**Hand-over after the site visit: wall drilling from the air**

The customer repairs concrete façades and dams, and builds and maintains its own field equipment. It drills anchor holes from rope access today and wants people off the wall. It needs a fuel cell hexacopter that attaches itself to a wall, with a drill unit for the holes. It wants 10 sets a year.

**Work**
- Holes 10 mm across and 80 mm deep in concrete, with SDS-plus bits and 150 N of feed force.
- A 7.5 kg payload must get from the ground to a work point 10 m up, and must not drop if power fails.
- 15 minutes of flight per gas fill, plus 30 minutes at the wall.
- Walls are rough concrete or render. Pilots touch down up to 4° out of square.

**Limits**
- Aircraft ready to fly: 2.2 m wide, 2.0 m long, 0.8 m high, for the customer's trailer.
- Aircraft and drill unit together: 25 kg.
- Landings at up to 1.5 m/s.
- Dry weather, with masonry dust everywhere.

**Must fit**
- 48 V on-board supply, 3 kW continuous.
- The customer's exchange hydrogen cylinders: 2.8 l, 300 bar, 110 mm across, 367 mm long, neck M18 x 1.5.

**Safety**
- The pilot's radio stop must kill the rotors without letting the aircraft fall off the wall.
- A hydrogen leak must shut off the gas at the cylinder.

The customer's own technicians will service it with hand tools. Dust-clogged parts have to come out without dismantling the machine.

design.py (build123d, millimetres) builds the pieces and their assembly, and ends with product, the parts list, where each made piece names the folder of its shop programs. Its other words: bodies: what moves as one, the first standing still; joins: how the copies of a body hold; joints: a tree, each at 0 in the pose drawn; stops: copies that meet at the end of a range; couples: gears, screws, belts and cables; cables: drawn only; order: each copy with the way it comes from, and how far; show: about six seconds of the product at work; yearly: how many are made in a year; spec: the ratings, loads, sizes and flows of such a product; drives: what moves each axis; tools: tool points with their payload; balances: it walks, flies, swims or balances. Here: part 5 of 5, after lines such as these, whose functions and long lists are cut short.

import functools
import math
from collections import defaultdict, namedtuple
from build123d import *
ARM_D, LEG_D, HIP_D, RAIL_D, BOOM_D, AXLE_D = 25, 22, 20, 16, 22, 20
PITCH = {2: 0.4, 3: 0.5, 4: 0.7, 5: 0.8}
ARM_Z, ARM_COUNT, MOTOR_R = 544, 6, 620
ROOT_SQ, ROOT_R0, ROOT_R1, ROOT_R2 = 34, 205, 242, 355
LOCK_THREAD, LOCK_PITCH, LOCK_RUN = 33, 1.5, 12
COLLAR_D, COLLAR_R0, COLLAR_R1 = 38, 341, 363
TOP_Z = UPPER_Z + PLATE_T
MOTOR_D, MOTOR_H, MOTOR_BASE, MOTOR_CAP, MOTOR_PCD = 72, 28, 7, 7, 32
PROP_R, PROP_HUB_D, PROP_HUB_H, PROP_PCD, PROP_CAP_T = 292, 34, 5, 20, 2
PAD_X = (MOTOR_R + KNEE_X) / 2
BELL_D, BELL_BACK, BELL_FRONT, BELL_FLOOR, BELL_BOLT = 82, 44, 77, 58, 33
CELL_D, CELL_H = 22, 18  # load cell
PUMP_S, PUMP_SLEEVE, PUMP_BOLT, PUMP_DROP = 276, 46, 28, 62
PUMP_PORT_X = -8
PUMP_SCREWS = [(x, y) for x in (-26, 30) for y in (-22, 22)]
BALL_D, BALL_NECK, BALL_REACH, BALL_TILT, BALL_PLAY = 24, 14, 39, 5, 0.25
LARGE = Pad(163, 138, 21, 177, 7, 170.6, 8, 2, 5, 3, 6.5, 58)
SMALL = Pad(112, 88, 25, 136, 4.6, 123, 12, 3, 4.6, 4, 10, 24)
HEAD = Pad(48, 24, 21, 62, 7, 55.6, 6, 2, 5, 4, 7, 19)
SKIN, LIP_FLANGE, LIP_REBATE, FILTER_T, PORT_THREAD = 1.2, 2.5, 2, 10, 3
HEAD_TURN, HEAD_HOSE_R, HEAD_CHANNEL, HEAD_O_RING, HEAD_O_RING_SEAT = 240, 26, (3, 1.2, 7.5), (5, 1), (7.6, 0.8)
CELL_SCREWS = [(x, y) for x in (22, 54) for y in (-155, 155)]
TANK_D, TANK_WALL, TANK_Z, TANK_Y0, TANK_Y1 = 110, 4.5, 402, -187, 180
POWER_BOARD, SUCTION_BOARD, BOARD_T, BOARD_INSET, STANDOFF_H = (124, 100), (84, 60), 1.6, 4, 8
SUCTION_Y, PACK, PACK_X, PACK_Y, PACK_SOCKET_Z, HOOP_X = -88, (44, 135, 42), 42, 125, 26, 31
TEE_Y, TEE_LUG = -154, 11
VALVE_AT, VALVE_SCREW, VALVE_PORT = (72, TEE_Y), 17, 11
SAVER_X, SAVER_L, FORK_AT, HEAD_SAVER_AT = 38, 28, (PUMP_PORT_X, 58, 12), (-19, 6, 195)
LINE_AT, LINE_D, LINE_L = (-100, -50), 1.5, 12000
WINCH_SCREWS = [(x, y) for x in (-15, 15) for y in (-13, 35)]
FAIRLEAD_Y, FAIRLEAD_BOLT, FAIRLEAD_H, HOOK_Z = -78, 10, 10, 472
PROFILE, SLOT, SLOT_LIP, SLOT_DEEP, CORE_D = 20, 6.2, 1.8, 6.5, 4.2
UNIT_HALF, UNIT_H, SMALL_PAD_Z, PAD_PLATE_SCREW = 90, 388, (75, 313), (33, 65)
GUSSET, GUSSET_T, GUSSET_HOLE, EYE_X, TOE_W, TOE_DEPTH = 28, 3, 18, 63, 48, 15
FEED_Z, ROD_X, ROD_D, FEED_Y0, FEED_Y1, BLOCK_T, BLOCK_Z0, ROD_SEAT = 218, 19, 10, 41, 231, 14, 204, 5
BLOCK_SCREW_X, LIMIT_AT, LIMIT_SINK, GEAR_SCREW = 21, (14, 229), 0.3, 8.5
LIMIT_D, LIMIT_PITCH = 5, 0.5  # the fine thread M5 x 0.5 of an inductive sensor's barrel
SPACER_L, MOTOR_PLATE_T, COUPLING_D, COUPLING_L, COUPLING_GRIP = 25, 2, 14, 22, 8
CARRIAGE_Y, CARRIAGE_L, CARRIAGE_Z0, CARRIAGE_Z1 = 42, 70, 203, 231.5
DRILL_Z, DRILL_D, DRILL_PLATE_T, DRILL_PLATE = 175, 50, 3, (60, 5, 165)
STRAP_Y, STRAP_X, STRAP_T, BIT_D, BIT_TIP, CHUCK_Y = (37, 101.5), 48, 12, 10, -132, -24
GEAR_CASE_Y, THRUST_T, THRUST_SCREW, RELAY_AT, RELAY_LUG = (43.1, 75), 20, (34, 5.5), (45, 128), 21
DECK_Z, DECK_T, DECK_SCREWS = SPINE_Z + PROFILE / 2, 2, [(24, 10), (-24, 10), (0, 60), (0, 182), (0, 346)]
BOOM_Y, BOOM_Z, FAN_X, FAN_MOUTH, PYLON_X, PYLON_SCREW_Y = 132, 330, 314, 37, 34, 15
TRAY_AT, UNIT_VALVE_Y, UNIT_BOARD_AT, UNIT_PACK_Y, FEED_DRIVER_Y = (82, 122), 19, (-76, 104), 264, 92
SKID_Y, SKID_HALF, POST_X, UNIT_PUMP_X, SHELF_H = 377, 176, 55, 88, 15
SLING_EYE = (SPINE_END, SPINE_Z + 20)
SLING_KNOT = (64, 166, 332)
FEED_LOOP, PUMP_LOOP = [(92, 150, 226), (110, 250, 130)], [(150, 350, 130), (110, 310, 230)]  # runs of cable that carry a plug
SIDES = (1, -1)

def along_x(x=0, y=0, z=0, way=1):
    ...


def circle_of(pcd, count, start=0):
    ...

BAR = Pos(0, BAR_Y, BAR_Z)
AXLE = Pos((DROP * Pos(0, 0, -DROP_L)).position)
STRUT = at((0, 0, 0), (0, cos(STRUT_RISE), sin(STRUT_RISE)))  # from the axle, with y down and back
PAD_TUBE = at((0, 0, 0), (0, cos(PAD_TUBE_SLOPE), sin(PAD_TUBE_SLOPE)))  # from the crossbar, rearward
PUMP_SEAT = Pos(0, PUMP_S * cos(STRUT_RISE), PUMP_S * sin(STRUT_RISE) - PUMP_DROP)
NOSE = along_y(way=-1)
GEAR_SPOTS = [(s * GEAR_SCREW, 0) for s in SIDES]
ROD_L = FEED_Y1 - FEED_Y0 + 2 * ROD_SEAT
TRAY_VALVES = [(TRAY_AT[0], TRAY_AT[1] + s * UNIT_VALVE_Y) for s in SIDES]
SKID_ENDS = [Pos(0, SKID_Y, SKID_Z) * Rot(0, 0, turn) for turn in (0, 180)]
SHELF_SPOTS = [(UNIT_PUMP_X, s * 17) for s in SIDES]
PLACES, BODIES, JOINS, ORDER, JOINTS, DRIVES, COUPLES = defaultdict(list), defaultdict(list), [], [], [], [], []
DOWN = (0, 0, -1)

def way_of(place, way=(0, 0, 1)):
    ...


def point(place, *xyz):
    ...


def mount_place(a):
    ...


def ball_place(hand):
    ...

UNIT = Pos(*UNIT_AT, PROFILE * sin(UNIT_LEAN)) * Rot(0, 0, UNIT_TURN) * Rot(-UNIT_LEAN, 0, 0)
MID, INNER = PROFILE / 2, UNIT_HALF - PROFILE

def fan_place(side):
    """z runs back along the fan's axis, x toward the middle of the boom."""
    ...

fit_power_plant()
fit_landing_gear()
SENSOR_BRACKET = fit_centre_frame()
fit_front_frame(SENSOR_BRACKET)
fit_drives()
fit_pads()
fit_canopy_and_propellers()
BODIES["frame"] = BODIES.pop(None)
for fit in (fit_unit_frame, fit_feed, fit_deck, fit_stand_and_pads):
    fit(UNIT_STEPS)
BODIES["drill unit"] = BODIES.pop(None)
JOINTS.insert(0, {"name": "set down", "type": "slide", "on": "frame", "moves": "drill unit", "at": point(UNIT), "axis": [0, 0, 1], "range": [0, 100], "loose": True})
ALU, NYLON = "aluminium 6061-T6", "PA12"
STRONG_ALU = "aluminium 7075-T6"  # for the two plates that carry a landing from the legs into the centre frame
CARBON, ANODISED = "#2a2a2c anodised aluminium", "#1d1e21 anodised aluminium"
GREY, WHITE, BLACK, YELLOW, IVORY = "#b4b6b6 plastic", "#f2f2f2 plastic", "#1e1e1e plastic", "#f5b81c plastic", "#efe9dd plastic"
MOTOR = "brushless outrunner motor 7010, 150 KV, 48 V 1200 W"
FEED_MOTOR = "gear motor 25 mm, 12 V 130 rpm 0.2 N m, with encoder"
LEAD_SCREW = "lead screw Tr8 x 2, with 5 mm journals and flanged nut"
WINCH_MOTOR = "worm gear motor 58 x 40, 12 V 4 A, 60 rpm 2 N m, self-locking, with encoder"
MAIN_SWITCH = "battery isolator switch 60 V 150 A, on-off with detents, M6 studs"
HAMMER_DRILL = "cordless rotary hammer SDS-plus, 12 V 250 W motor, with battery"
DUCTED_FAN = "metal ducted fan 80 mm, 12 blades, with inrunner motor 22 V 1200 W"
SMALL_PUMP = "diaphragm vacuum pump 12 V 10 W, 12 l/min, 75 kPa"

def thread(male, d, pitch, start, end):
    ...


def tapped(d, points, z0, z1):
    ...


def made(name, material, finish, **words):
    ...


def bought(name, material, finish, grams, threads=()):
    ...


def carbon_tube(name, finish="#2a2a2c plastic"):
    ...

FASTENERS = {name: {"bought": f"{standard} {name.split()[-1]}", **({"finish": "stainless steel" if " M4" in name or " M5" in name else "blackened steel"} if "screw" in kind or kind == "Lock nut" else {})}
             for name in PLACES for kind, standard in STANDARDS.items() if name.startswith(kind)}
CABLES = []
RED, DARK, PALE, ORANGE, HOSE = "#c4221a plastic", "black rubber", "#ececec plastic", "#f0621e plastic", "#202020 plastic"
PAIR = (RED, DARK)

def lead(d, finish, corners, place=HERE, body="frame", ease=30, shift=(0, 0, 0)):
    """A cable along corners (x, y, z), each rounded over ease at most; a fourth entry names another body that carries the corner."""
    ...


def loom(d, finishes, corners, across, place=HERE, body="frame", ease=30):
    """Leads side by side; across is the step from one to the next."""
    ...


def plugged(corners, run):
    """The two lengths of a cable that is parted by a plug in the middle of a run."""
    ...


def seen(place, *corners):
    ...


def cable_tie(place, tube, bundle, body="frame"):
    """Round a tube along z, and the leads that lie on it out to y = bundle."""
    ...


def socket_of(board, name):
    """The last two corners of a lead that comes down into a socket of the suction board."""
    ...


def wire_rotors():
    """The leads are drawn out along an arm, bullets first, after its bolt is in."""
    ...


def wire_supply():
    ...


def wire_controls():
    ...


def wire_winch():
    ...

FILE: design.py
def wire_suction():
    board, port, strut, pump = Pos(0, SUCTION_Y, TOP_Z + STANDOFF_H), TOP_Z + VALVE_PORT, AXLE * STRUT, AXLE * PUMP_SEAT
    inside = lambda x, y: [(x, -235, 514), (x + 8 * x / abs(x), -178, 514), (x + 8 * x / abs(x), -172, 552), (x / 2, y, 554), (x / 2, y, TOP_Z + 36)]
    loom(2.2, PAIR, seen(pump, (-68, 0, -20), (-84, 0, -20), (-80, 0, 24)) + seen(strut, (-19, -12, PUMP_S - 10), (-17, -13, PUMP_S + 60), (-8, -14, 460), (-14, -6, 600), (-24, 0, 640))
         + inside(-36, -142) + socket_of(board, "pump 1"), (1.6, 1.6, 0))
    lead(2, DARK, seen(AXLE * NOSE, (0, CELL_D / 2, 69), (0, 27, 69), (0, 27, 36), (-8, 46, 22), (-14, 44, -10)) + seen(strut, (-18, -12, 60), (-18, -12, 100), (-12, -9, 140), (-19, -7, PUMP_S - 60), (-21, 4, PUMP_S + 60), (-14, 2, 420), (-14, 2, 600), (-24, 6, 640))
         + inside(-42, -138) + [(-12, -90, TOP_Z + 38)] + socket_of(board, "load cell"))
    fork, saver, head = pump * Pos(FORK_AT), strut * Pos(HEAD_SAVER_AT), AXLE * NOSE * Rot(0, 0, HEAD_TURN)
    lead(6, HOSE, seen(pump, (PUMP_PORT_X, 30, -22), (PUMP_PORT_X, FORK_AT[1], -22), FORK_AT), ease=18)
    lead(4, HOSE, seen(fork, (-5.5, 0, 3), (-5.5, 0, 34)) + seen(strut, (-30, 18, 300), (-26, 8, 240)) + seen(saver, (0, 0, 28), (0, 0, 0)))
    lead(4, HOSE, seen(saver, (0, 0, 0), (0, 0, -34)) + seen(strut, (-23, -6, 110), (-24, -10, 60)) + seen(AXLE * NOSE, (-22, 46, -12), (-22, 44, 22))
         + seen(head, (0, -HEAD_HOSE_R, 40), (0, -HEAD_HOSE_R, BELL_FLOOR), (0, -HEAD.port, BELL_FLOOR + 7), (0, -HEAD.port, BELL_FLOOR + CELL_H - 3)))
    lead(6, HOSE, seen(fork, (5.5, 0, 3), (5.5, 0, 32)) + seen(strut, (-16, 16, 370), (-8, 15, 460), (0, 16, 590), (24, 12, 640))
         + [(40, -235, 508), (26, -200, 494), (0, TEE_Y, 494), (0, TEE_Y, port - 9)])
    for k, (s, a, body) in enumerate(((-1, 240, "left pad"), (1, 300, "right pad"))):
        x, y = s * VALVE_AT[0], VALVE_AT[1]
        for start, end in ((9, SAVER_X), (SAVER_X, VALVE_AT[0] - 9)):
            lead(6, HOSE, [(s * start, y, port), (s * end, y, port)], ease=0)
        loom(1.6, PAIR, [(x, y + 8, TOP_Z + 36), (x, y + 24, TOP_Z + 36), *socket_of(board, f"valve {k + 1}")], (2, 0, 0))
        back, tube, mount = ball_place(s) * Pos(0, 0, BALL_REACH), BAR * Pos(s * PAD_X, 0) * PAD_TUBE, mount_place(a)
        on_pad = lambda *corners: [(*c, body) for c in seen(back, *corners)]
        along = lambda lane, low: (seen(tube, (lane, 44, 10), (lane, 38, 90), (lane, 14 + low, 190), (lane, 14 + low, 230))
                                   + seen(mount, (56, -36 - lane, -21), (-50, -32 - lane, -17), (-150, lane, -14 - low), (-250, lane, -20 - low), (-340, s * 14 + lane, -22 - low)))
        lead(6, HOSE, on_pad((0, -LARGE.port, -6), (0, -LARGE.port, -40)) + along(0, 3) + [(s * 116, -146, 510), (s * 112, -106, 520), (s * 122, -112, port), (s * 120, y, port), (x + s * 9, y, port)], ease=45)
        lead(2, DARK, on_pad((-s * 5, LARGE.port, -10), (-s * 30, 54, -12), (-s * 62, 16, -14), (-s * 52, -40, -18)) + seen(back, (-s * 8, -LARGE.port, -34)) + along(-4.5, 1)
             + [(s * 108, -140, 514), (s * 106, -104, 524), (s * 106, -102, TOP_Z + 42), (s * 60, -96, TOP_Z + 42)] + socket_of(board, f"pressure {k + 1}"), ease=45)
        cable_tie(tube * Pos(0, 0, 210), ARM_D, 20.5)
        cable_tie(mount * along_x(-170) * Rot(0, 0, 180), ARM_D, 22)
    cable_tie(strut * Pos(0, 0, 530), ARM_D, 19)

def wire_drill_unit():
    top, body = DECK_Z + DECK_T, "drill unit"
    board = Pos(*UNIT_BOARD_AT, top + STANDOFF_H) * Rot(0, 0, 90)
    one = functools.partial(lead, place=UNIT, body=body)
    many = functools.partial(loom, place=UNIT, body=body)
    for k, s in enumerate((-1, 1)):
        duct = seen(UNIT.inverse() * fan_place(s), (62, s * 26, 23), (36, s * 22, 23))
        many(3.4, (DARK, DARK, RED), [(s * 55, 180, top + 7), (s * 55, 160, top + 9), (s * 76, 172, top + 44), (s * 130, 168, top + 46), (s * 205, 160, top + 18), *duct], (0, 2.6, 2.6))
        many(4, PAIR, [(s * 18, BOOM_Y + 6, top + 14), (s * 18, BOOM_Y + 6, top + 42), (s * 40, 190, top + 42), (s * 84, 230, top + 36), (s * 84, 272, top + 16), (s * 55, 268, top + 7), (s * 55, 236, top + 7)], (3, 0, 3))
        many(1.6, (ORANGE, RED), [(s * 16, BOOM_Y - 15, 372), (s * 40, BOOM_Y - 11, 376), (s * 62, 160, 350), (s * 47, 164, top + 34), (s * 49, 168, top + 8), (s * 49, 182, top + 8)], (0, 1.8, 0))
        pump, (vx, vy) = SKID_ENDS[1 - k] * Pos(UNIT_PUMP_X, 0, SHELF_H), TRAY_VALVES[1 - k]
        port = top + 8 + VALVE_PORT
        climb = [(112, 340, 180), (138, 220, 262), (136, vy, port)] if s > 0 else [(-70, 346, 160), (0, 356, 194), (64, 326, 226), (124, 214, 246), (134, vy, port)]
        one(6, HOSE, seen(pump, (28, 6, 32), (28, 6, 86)) + climb + [(vx + 9, vy, port)], ease=60)
        rise = [*PUMP_LOOP, (-60, 250, 236)] if s > 0 else [(-98, 330, 170), (-110, 250, 232)]
        for finish, t in zip(PAIR, SIDES):
            corners = seen(pump, (t * 12 - t * s * 2, 0, 66), (t * 12 - t * s * 2, 0, 86)) + rise + [(-118, 184, 250), (-116, 150, top + 40)] + socket_of(board, f"pump {k + 1}")
            for length in plugged(corners, PUMP_LOOP) if s > 0 else [corners]:
                one(2, finish, length, ease=60, shift=(t * 2, 0, 0))
        many(1.6, PAIR, [(vx - 10, vy, top + 44), (52, vy - 10 * k - 34 * (1 - k), top + 44), (0, 66 + 6 * k, top + 40), (-40, 80 + 18 * k, top + 42), *socket_of(board, f"valve {k + 1}")], (0, 1.4, 1.4))
    low, high = SMALL_PAD_Z
    (vx, rear), (_, front) = TRAY_VALVES
    one(6, HOSE, [(0, 6, high - SMALL.port), (0, 48, high - SMALL.port), (40, 66, port), (42, front, port), (vx - 9, front, port)])
    one(6, HOSE, [(0, 6, low - SMALL.port), (0, 52, low - SMALL.port), (80, 46, 70), (80, 23.5, 110), (80, 23.5, 250), (76, 34, 300), (48, 78, 302), (46, rear, port + 6), (vx - 9, rear, port)])
    one(2, DARK, [(0, 14, high + SMALL.port), (0, 34, high + SMALL.port), (-70, 44, top + 50), *socket_of(board, "pressure 1")])
    one(2, DARK, [(0, 14, low + SMALL.port), (0, 32, low + SMALL.port), (-80, 32, 106), (-80, 22, 140), (-80, 22, 270), (-96, 60, top + 44), *socket_of(board, "pressure 2")])
    many(5.5, PAIR, [(0, UNIT_PACK_Y - PACK[1] / 2 + 4, top + PACK_SOCKET_Z), (0, 184, top + PACK_SOCKET_Z), (0, 164, top + 7), (0, BOOM_Y + 12, top + 7)], (11, 0, 0))
    many(2, PAIR, [(-12, BOOM_Y - 8, top + 14), (-12, BOOM_Y - 12, top + 36), (-36, 108, top + 40), *socket_of(board, "supply")], (0, 2.6, 0))
    to_driver = lambda x, y=58: [(x, y, top + 8), (x, FEED_DRIVER_Y - 14, top + 8)]
    many(2, PAIR, [(-4, BOOM_Y - 6, top + 13), (-4, BOOM_Y - 8, top + 28), (-10, 64, top + 28), *to_driver(-10, 62)], (2.2, 0, 0))
    many(1.6, (RED, ORANGE, DARK), [(0, BOOM_Y - 50, 372), (0, 62, 372), (40, 58, 340), (10, 60, top + 40), *to_driver(-4, 62)], (1.8, 0, 0))
    one(2.4, RED, [(-16, 100, 372), (-50, 100, 376), (-92, 108, 340), *socket_of(board, "link")])
    tail = FEED_Y1 + BLOCK_T + SPACER_L + MOTOR_PLATE_T + 68
    for length in plugged([*to_driver(9, 62)[::-1], (44, 60, top + 14), (62, 46, top + 8), (66, 46, 236), *FEED_LOOP, (44, 350, 150), (14, 360, 206), (0, 358, FEED_Z), (0, tail, FEED_Z)], FEED_LOOP):
        for k, finishes in enumerate(((RED, PALE, DARK), (ORANGE, GREY, DARK))):  # the motor's pair, and the encoder's four
            for n, finish in enumerate(finishes):
                one(1.6, finish, length, ease=70, shift=(1.7 * (n - 1), 0, 1.7 * k - 0.85))
    one(2.4, DARK, [(LIMIT_AT[0], FEED_Y0 - BLOCK_T - 6, LIMIT_AT[1]), (LIMIT_AT[0], 8, LIMIT_AT[1]), (46, 10, 228), (48, 40, 240), (46, 44, top + 12), *to_driver(15)])
    one(2.4, DARK, [(-LIMIT_AT[0], FEED_Y1 + BLOCK_T + 6, LIMIT_AT[1]), (-LIMIT_AT[0], 262, LIMIT_AT[1] + 2), (-44, 260, 240), (-46, 46, 244), (-46, 44, top + 12), *to_driver(-15)])
    relay = lambda x, y, z: (RELAY_AT[0] + x, RELAY_AT[1] + y, CARRIAGE_Z0 + z, "carriage")
    many(1.6, PAIR, [*to_driver(3, 52)[::-1], (56, 36, top + 18), (70, 40, 236), (80, 100, 200), (104, 190, 96), relay(46, -6, -20), relay(34, -6, 17), relay(10, -6, 17)], (0, 1.3, 1.3), ease=70)
    for s, finish in zip(SIDES, PAIR):
        y = 148 + s * 2.5
        lead(4, finish, [relay(10, 3 + s * 2.5, 9), relay(32, 3 + s * 2.5, 9), (76, y, 160), (52, y, 138), (10, y, 138)], UNIT, "carriage")
    # The sling, lying slack. Its legs are knotted together 233 from each eye bolt and 360 from the yoke, so the unit hangs level with its drill drawn back.
    for s, over_boom in zip(SIDES, ([(112, BOOM_Y + 4, 350), (120, 170, 320)], [(60, BOOM_Y + 4, 352)])):
        x, z = s * EYE_X, UNIT_H + 14
        one(2.6, PALE, [(x + 2, 24, z + 12), (x, -2, z + 16), (x, -2, z), (x, 24, z + 3), (x + 6, 32, z + 8), (46 + x / 2, 48, 384), *over_boom, SLING_KNOT], ease=60)
    one(2.6, PALE, [SLING_KNOT, (118, 190, 300), (150, 300, 214), (70, *SLING_EYE), (0, *SLING_EYE)], ease=60)
    one(2.6, PALE, [(0, 0, 0), (16, 32, -12), (-20, 32, -12), (-1, 0, 0)], shift=SLING_KNOT)  # the knot's loop, which takes the aircraft's hook
    for z in (98, 226):  # cable ties
        x0, x1, y0, y1 = INNER - 1.4, UNIT_HALF + 1.4, -1.4, PROFILE + 8
        one(2.4, DARK, [(x1, MID, z), (x1, y0, z), (x0, y0, z), (x0, y1, z), (x1, y1, z), (x1, MID + 1, z)], ease=2.5)
    one(2.4, DARK, [(108, BOOM_Y + y, BOOM_Z + z) for y, z in circle_of(BOOM_D + 4.4, 8) + circle_of(BOOM_D + 4.4, 8)[:1]])


for wire in (wire_rotors, wire_supply, wire_controls, wire_winch, wire_suction, wire_drill_unit):
    wire()


product = {
    "name": "Wall-attaching fuel cell hexacopter with drill unit",
    "yearly": 10,
    "pieces": {
        **made("Lower plate", STRONG_ALU, CARBON),
        **made("Upper plate", ALU, CARBON),
        **made("Controller bridge", ALU, CARBON),
        **made("Payload plate", STRONG_ALU, CARBON),
        **made("Arm root", ALU, ANODISED, threads=[thread(True, LOCK_THREAD, LOCK_PITCH, (0, 0, ROOT_R2), (0, 0, ROOT_R2 - LOCK_RUN))]),
        **made("Arm ferrule", ALU, ANODISED),
        **made("Lock collar", ALU, ANODISED, threads=[thread(False, LOCK_THREAD, LOCK_PITCH, (0, 0, 0), (0, 0, ROOT_R2 - COLLAR_R0))]),
        **carbon_tube("Arm tube"),
        **carbon_tube("Front arm tube"),
        **carbon_tube("Pad tube"),
        **carbon_tube("Crossbar"),
        **carbon_tube("Drop tube"),
        **made("Axle", ALU, CARBON),
        **carbon_tube("Strut"),
        **carbon_tube("Leg tube"),
        **carbon_tube("Leg rail"),
        **carbon_tube("Hip rail"),
        **carbon_tube("Cross tube"),
        **made("Cell spacer", ALU, CARBON),
        **made("Pillar", ALU, "aluminium"),
        **made("Motor spacer", ALU, "aluminium"),
        **made("Saddle spacer", ALU, "aluminium"),
        **carbon_tube("Post"),
        **carbon_tube("Skid"),
        **carbon_tube("Boom", "#b9bcc0 paint"),
        **made("Bumper", NYLON, GREY),
        **made("Mount top", NYLON, GREY),
        **made("Mount base", NYLON, GREY),
        **made("Left mount top", NYLON, GREY),
        **made("Left mount base", NYLON, GREY),
        **made("Right mount top", NYLON, GREY),
        **made("Right mount base", NYLON, GREY),
        **made("Right corner", NYLON, GREY),
        **made("Left corner", NYLON, GREY),
        **made("Double tee", NYLON, GREY),
        **made("Head socket", NYLON, GREY),
        **made("Head barrel", NYLON, GREY),
        **made("Head bell", NYLON, GREY),
        **made("Pump bracket", NYLON, GREY),
        **made("Strut fitting", NYLON, GREY),
        **made("Hip clamp", NYLON, GREY),
        **made("Ball cap", NYLON, WHITE),
        **made("Hip elbow", NYLON, WHITE),
        **made("Leg tee", NYLON, WHITE),
        **made("Foot", NYLON, WHITE),
        **made("Fan cradle", NYLON, WHITE),
        **made("Side wall", NYLON, BLACK),
        **made("Rear wall", NYLON, BLACK),
        **made("Winch bracket", NYLON, BLACK),
        **made("Winch drum", NYLON, BLACK),
        **made("Fairlead", NYLON, BLACK),
        **made("Frame cone", NYLON, BLACK),
        **made("Cylinder saddle", NYLON, BLACK),
        **made("Battery hoop", NYLON, BLACK),
        **made("Sensor bracket", NYLON, BLACK),
        **made("Pylon", NYLON, BLACK),
        **made("Yoke", NYLON, BLACK),
        **made("Post foot", NYLON, BLACK),
        **made("Cylinder tray", NYLON, YELLOW),
        **made("Right toe", NYLON, YELLOW),
        **made("Left toe", NYLON, YELLOW),
        **made("Valve tray", NYLON, "#f2501e plastic"),
        **made("Canopy", "ASA", "#f7f8fa plastic"),
        **made("Centre panel", "ABS", "#6f6b64 paint"),
        **made("Propeller cap", ALU, ANODISED),
        **made("Ball stud", ALU, "aluminium"),
        **made("Pad cushion", "foam", "#3a3a3a plastic"),
        **made("Foam pad", "foam", "#3a3a3a plastic"),
        **made("Large pad plate", ALU, "aluminium"),
        **made("Large lip", "silicone", IVORY),
        **made("Large pad ring", NYLON, IVORY),
        **made("Large pad grid", NYLON, WHITE),
        **made("Large filter", "felt", "#5cc3e8 felt"),
        **made("Large felt", "felt", "#e6e2d8 felt"),
        "Large lip fill": bought("glass bead powder, 0.1 mm, loose fill", "glass", WHITE, 126),
        **made("Small pad plate", ALU, "aluminium"),
        **made("Small lip", "silicone", IVORY),
        **made("Small pad ring", NYLON, IVORY),
        **made("Small pad grid", NYLON, WHITE),
        **made("Small filter", "felt", "#f1e33c felt"),
        **made("Small felt", "felt", "#e6e2d8 felt"),
        "Small lip fill": bought("glass bead powder, 0.1 mm, loose fill", "glass", WHITE, 98),
        **made("Head pad plate", ALU, "aluminium"),
        **made("Head lip", "silicone", IVORY),
        **made("Head pad ring", NYLON, IVORY),
        **made("Head pad grid", NYLON, WHITE),
        **made("Head filter", "felt", "#6aa9e6 felt"),
        **made("Head felt", "felt", "#e6e2d8 felt"),
        "Head lip fill": bought("glass bead powder, 0.1 mm, loose fill", "glass", WHITE, 29),
        **made("Power board", "FR4", "#1c6b35 plastic"),
        **made("Suction board", "FR4", "#1c6b35 plastic"),
        **made("Upright", "aluminium 6063-T6", "aluminium"),
        **made("Cross piece", "aluminium 6063-T6", "aluminium"),
        **made("Spine cross piece", "aluminium 6063-T6", "aluminium"),
        **made("Spine", "aluminium 6063-T6", "aluminium"),
        **made("Feed base", ALU, "aluminium"),
        **made("Drill plate", ALU, "aluminium"),
        **made("Deck", ALU, "aluminium"),
        **made("Front block", ALU, "aluminium"),
        **made("Motor block", ALU, "aluminium"),
        **made("Carriage", ALU, "aluminium"),
        **made("Drill saddle", ALU, "aluminium"),
        **made("Thrust block", ALU, "aluminium"),
        **made("Motor plate", ALU, "aluminium"),
        "Motor stator": bought(MOTOR, "aluminium", "aluminium", 135, tapped(4, circle_of(MOTOR_PCD, 4, 45), 0, 7)),
        "Motor ring": bought(MOTOR, "steel", "black paint", 55),
        "Motor bell": bought(MOTOR, "aluminium", "aluminium", 35, tapped(3, circle_of(PROP_PCD, 4, 45), MOTOR_H, MOTOR_H - 6.5)),
        "Propeller CCW": bought("carbon propeller 23 x 7.5, anticlockwise", "carbon fibre", "#55595e plastic", 48),
        "Propeller CW": bought("carbon propeller 23 x 7.5, clockwise", "carbon fibre", "#55595e plastic", 48),
        "Rotor controller": bought("brushless speed controller 12S 60 A, sensorless, with bullet sockets", "aluminium", "#d9d4cf paint", 62),
        "Fuel cell": bought("air-cooled hydrogen fuel cell power module 48 V 1500 W, with output fuse, hydrogen shut-off and control socket", "PA6", "#26272a plastic", 2250, tapped(4, CELL_SCREWS, 0, -10)),
        "Hydrogen cylinder": bought("composite hydrogen cylinder 2.8 l, 300 bar, neck M18 x 1.5", "carbon fibre", "#a5161c paint", 1500, [thread(False, 18, 1.5, (0, 0, TANK_Y0), (0, 0, TANK_Y0 + 20))]),
        "Regulator": bought("hydrogen cylinder valve and regulator, 300 to 0.9 bar, with relief disc, 12 V normally closed shut-off and pressure transducer", "brass", "brass", 340, [thread(True, 18, 1.5, (0, 0, 0), (0, 0, -16))]),
        "Vacuum pump": bought("diaphragm vacuum pump 12 V 24 W, 25 l/min, 80 kPa", "PA6", "#1c1c1c plastic", 480, tapped(3, PUMP_SCREWS, 0, -7)),
        "Load cell": bought("in-line load cell 1 kN, M5 both ends, with 5 V amplifier", "stainless steel 304", "stainless steel", 35, tapped(5, [(0, 0)], 0, 7.5) + tapped(5, [(0, 0)], CELL_H, CELL_H - 7.5)),
        "Hose fitting": bought("push-in fitting M5, 6 mm tube, with seal", "brass", "nickel", 7, [thread(True, 5, PITCH[5], (0, 0, 0), (0, 0, -PORT_THREAD))]),
        "Pressure sensor": bought("vacuum pressure sensor M5, 0 to -100 kPa, 5 V, with seal and plug-in lead", "stainless steel 304", "stainless steel", 8, [thread(True, 5, PITCH[5], (0, 0, 0), (0, 0, -PORT_THREAD))]),
        "Vent valve": bought("solenoid vent valve 12 V 2 W, normally closed, with check valve, 6 mm push-in", "PA6", "#b9bab6 plastic", 42),
        "Battery": bought("lithium polymer pack 6S 22.2 V 3300 mAh 60C, with protection board and thermistor", "PVC", "#23262e plastic", 490),
        "Rotor power switch": bought("solid-state power switch 60 V 150 A, anti-spark, fused, with radio stop input", "aluminium", "black paint", 75),
        "Converter": bought("step-down converter 60 V to 12 V 8 A and 5 V 5 A, fused", "aluminium", "aluminium", 70),
        "Hybrid controller": bought("fuel cell hybrid power manager 60 V 150 A: ideal diodes, 3 A charge limit, voltage, current, pressure and temperature inputs, gas valve output, CAN", "aluminium", "black paint", 140),
        "Converter fuse": bought("blade fuse 58 V 5 A in an in-line holder", "PA6", BLACK, 6),
        "Main switch": bought(MAIN_SWITCH, "PA6", BLACK, 105),
        "Main switch knob": bought(MAIN_SWITCH, "PA6", RED, 15),
        "Charge socket": bought("keyed panel socket XT60", "PA6", YELLOW, 7),
        "Hydrogen sensor": bought("hydrogen leak sensor 0 to 4 % on its stalk, 5 V", "ABS", BLACK, 18),
        "Winch motor": bought(WINCH_MOTOR, "steel", "zinc steel", 346, tapped(4, WINCH_SCREWS, 0, -6)),
        "Winch shaft": bought(WINCH_MOTOR, "steel", "steel", 14),
        "Winch driver": bought("DC motor driver 12 V 10 A with encoder input and current limit", "ABS", BLACK, 28),
        "Hook": bought("swivel snap hook with line weight, 1 kN", "stainless steel 304", "stainless steel", 40),
        "Saver valve": bought("vacuum saver valve, 0.7 mm bleed, 6 mm push-in", "PA6", "#2f55b5 plastic", 6),
        "Head saver valve": bought("vacuum saver valve, 0.4 mm bleed, 4 mm push-in", "PA6", BLACK, 4),
        "Hose fork": bought("push-in reducing Y for 6, 6 and 4 mm tube", "PA6", BLACK, 7),
        "Hose barb": bought("barbed fitting M5, 4 mm tube, with seal", "brass", "nickel", 1.5, [thread(True, 5, PITCH[5], (0, 0, 0), (0, 0, -PORT_THREAD))]),
        "Limiter": bought("flanged compression limiter for M4, 6 x 5", "stainless steel 304", "stainless steel", 1.1),
        "Flange nut M3": bought("flange lock nut M3, DIN 6926", "mild steel", "zinc steel", 0.7, tapped(3, [(0, 0)], 0, 4.6)),
        "Flight controller": bought("flight controller with gyro, accelerometer and barometer, 5 V 3 W", "ABS", BLACK, 75),
        "Satellite antenna": bought("satellite antenna with compass on its mast, 5 V", "ABS", BLACK, 55),
        "Radio": bought("radio receiver and telemetry link 2.4 GHz, 5 V", "ABS", BLACK, 25),
        "Aerial": bought("stub aerial 2.4 GHz with coaxial lead", "ABS", BLACK, 4),
        "Camera": bought("pilot camera 5 V 1 W", "ABS", BLACK, 12),
        "Range sensor": bought("laser range sensor 0.1 to 12 m, 5 V", "ABS", BLACK, 6),
        "Gusset": bought("die-cast corner bracket 20 x 28 for slotted profile", "aluminium", "aluminium", 9),
        "Slot nut": bought("T-slot nut M4 with spring ball for 20 mm profile, slot 6", "mild steel", "zinc steel", 2, tapped(4, [(0, 0)], -1, -5.2)),
        "Eye bolt": bought("eye bolt M4 x 6, stainless A2", "stainless steel 304", "stainless steel", 7, [thread(True, 4, PITCH[4], (0, 0, 0), (0, 0, -6))]),
        "Standoff": bought("hexagon standoff M3 x 8, female-female, brass", "brass", "brass", 1.4, tapped(3, [(0, 0)], 0, STANDOFF_H)),
        "Feed motor": bought(FEED_MOTOR, "steel", "zinc steel", 103, tapped(3, GEAR_SPOTS, 0, -6)),
        "Feed motor shaft": bought(FEED_MOTOR, "steel", "steel", 2),
        "Coupling": bought("beam coupling 14 x 22, bores 4 and 5, with clamp hubs", "aluminium", "aluminium", 7),
        "Bearing outer ring": {"bought": "BEARING 625"},
        "Bearing inner ring": {"bought": "BEARING 625"},
        "Lead screw": bought(LEAD_SCREW, "stainless steel 304", "stainless steel", 70),
        "Lead nut": bought(LEAD_SCREW, "brass", "brass", 14),
        "Guide rod": bought("hard-anodised guide shaft 10 h8 x 200, tapped M5 at both ends", "aluminium", "#6b6a66 paint", 41, tapped(5, [(0, 0)], 0, 14) + tapped(5, [(0, 0)], ROD_L, ROD_L - 14)),
        "Rod bush": bought("plain bush 10 x 12 x 15, plastic", "acetal (POM)", "#d9c95a plastic", 0.7),
        "Limit switch": bought("inductive proximity sensor M5 x 0.5, 1 mm on all metals, 12 V", "stainless steel 304", "stainless steel", 4, [thread(True, LIMIT_D, LIMIT_PITCH, (0, 0, BLOCK_T), (0, 0, LIMIT_SINK))]),
        "Hammer body": bought(HAMMER_DRILL, "PA6-GF30", "#1b1d1f plastic", 1120),
        "Hammer foot": bought(HAMMER_DRILL, "PA6-GF30", "#0f5560 plastic", 130),
        "Hammer battery": bought(HAMMER_DRILL, "ABS", "#1b1d1f plastic", 240),
        "Hammer chuck": bought(HAMMER_DRILL, "steel", "#151515 plastic", 190),
        "Drill bit": bought("masonry bit SDS-plus 10 x 150", "hardened steel", "steel", 65),
        "Fan duct": bought(DUCTED_FAN, "aluminium", "#e2331f paint", 340),
        "Fan nose": bought(DUCTED_FAN, "aluminium", "#e8921c paint", 18),
        "Fan rotor": bought(DUCTED_FAN, "aluminium 7075-T6", "#d9400f paint", 45),
        "Fan controller": bought("brushless speed controller 6S 80 A", "aluminium", "#c4281c plastic", 65),
        "Feed driver": bought("DC motor driver 12 V 3 A with encoder and limit inputs, and a relay output", "ABS", BLACK, 28),
        "Hammer relay": bought("power relay 12 V, 70 A contact, with bracket and keyed socket", "PA6", BLACK, 36),
        "Saddle liner": bought("self-adhesive rubber strip 12 x 3, 70 Shore A, cut to 81", "rubber NBR", "black rubber", 3.6),
        "Unit converter": bought("power module 25 V 120 A, with on-off switch, fuse and step-down converter to 12 V 8 A", "aluminium", "aluminium", 45),
        "Receiver": bought("radio receiver with gyro and attitude controller, 5 V", "ABS", "#f7801e plastic", 22),
        "Small pump head": bought(SMALL_PUMP, "PA6", BLACK, 45, tapped(3, [(0, y) for _, y in SHELF_SPOTS], 0, 7)),
        "Small pump motor": bought(SMALL_PUMP, "steel", "zinc steel", 135),
        "Hose tee": bought("push-in tee for 6 mm tube", "PA6", BLACK, 8),
        "Feed plug": bought("keyed in-line plug and socket, 6 poles, 3 A", "PA6", "#2f55b5 plastic", 5),
        "Pump plug": bought("keyed in-line plug and socket XT60", "PA6", YELLOW, 7),
        "Pack fuse": bought("bolt-down fuse 58 V 150 A in a covered holder", "PA6", BLACK, 22),
        "Arm grommet": bought("rubber grommet for a 14 mm hole, 14 x 10, 1 mm panel", "rubber EPDM", "black rubber", 0.7),
        "Grommet": bought("push-in rubber grommet for a 10 mm hole, 10 x 7, 1.5 mm panel", "rubber", "black rubber", 0.5),
        **FASTENERS,
    },
    "bodies": {"frame": BODIES["frame"], **BODIES},
    "joins": JOINS,
    "joints": JOINTS,
    "drives": DRIVES,
    "couples": COUPLES,
    "stops": [{"joint": "feed", "at": CARRIAGE_Y - FEED_Y0, "between": ["Carriage-1", "Front block-1"]},
              {"joint": "feed", "at": CARRIAGE_Y + CARRIAGE_L - FEED_Y1, "between": ["Carriage-1", "Motor block-1"]}],
    "tools": [{"on": "Drill bit-1", "at": point(UNIT, 0, BIT_TIP, DRILL_Z), "payload_kg": 0}, {"on": "Hook-1", "at": [*LINE_AT, HOOK_Z - 58], "payload_kg": 7.5}],
    "balances": True,
    "cables": CABLES,
    "order": ORDER,
    "show": [
        {"move": {**{f"rotor {k + 1}": 720 for k in range(ARM_COUNT)}, "feed": -100}, "seconds": 1.5, "steady": True},
        {"move": {"right pad.tilt": 4, "left pad.tilt": -4, "winch": 1080}, "seconds": 1.5},
        {"move": {"right pad.tilt": 0, "left pad.tilt": 0, "winch": 0, "right fan": 1440, "left fan": 1440}, "seconds": 1.5},
        {"move": {"feed": 0, "spindle": 1440}, "seconds": 2, "steady": True},
    ],
    "spec": {
        "grams": 25000, "volts": 48, "watts": 3000,
        # On a wall, with the drill unit on the hook, each pad pulls and the head pushes; in flight each rotor lifts; the feed pushes the hammer.
        "loads": [*[{"on": f"Large pad plate-{k}", "newtons": 300, "way": [0, -1, 0]} for k in (1, 2)], {"on": "Head pad plate-1", "newtons": 600, "way": [0, 1, 0]},
                  {"on": "Winch drum-1", "newtons": 95, "way": list(DOWN)}, {"on": "Motor stator-1", "newtons": 65, "way": [0, 0, 1]},
                  {"on": "Thrust block-1", "newtons": 300, "way": way_of(UNIT, (0, 1, 0))}],
        "flows": [{"of": "air", "bar": 0.6, "bore": 2, "in": point(ball_place(s), 0, -LARGE.port, BALL_REACH + LARGE.plate + 4), "out": point(ball_place(s), 0, -LARGE.port, BALL_REACH - 15)} for s in SIDES],
    },
}
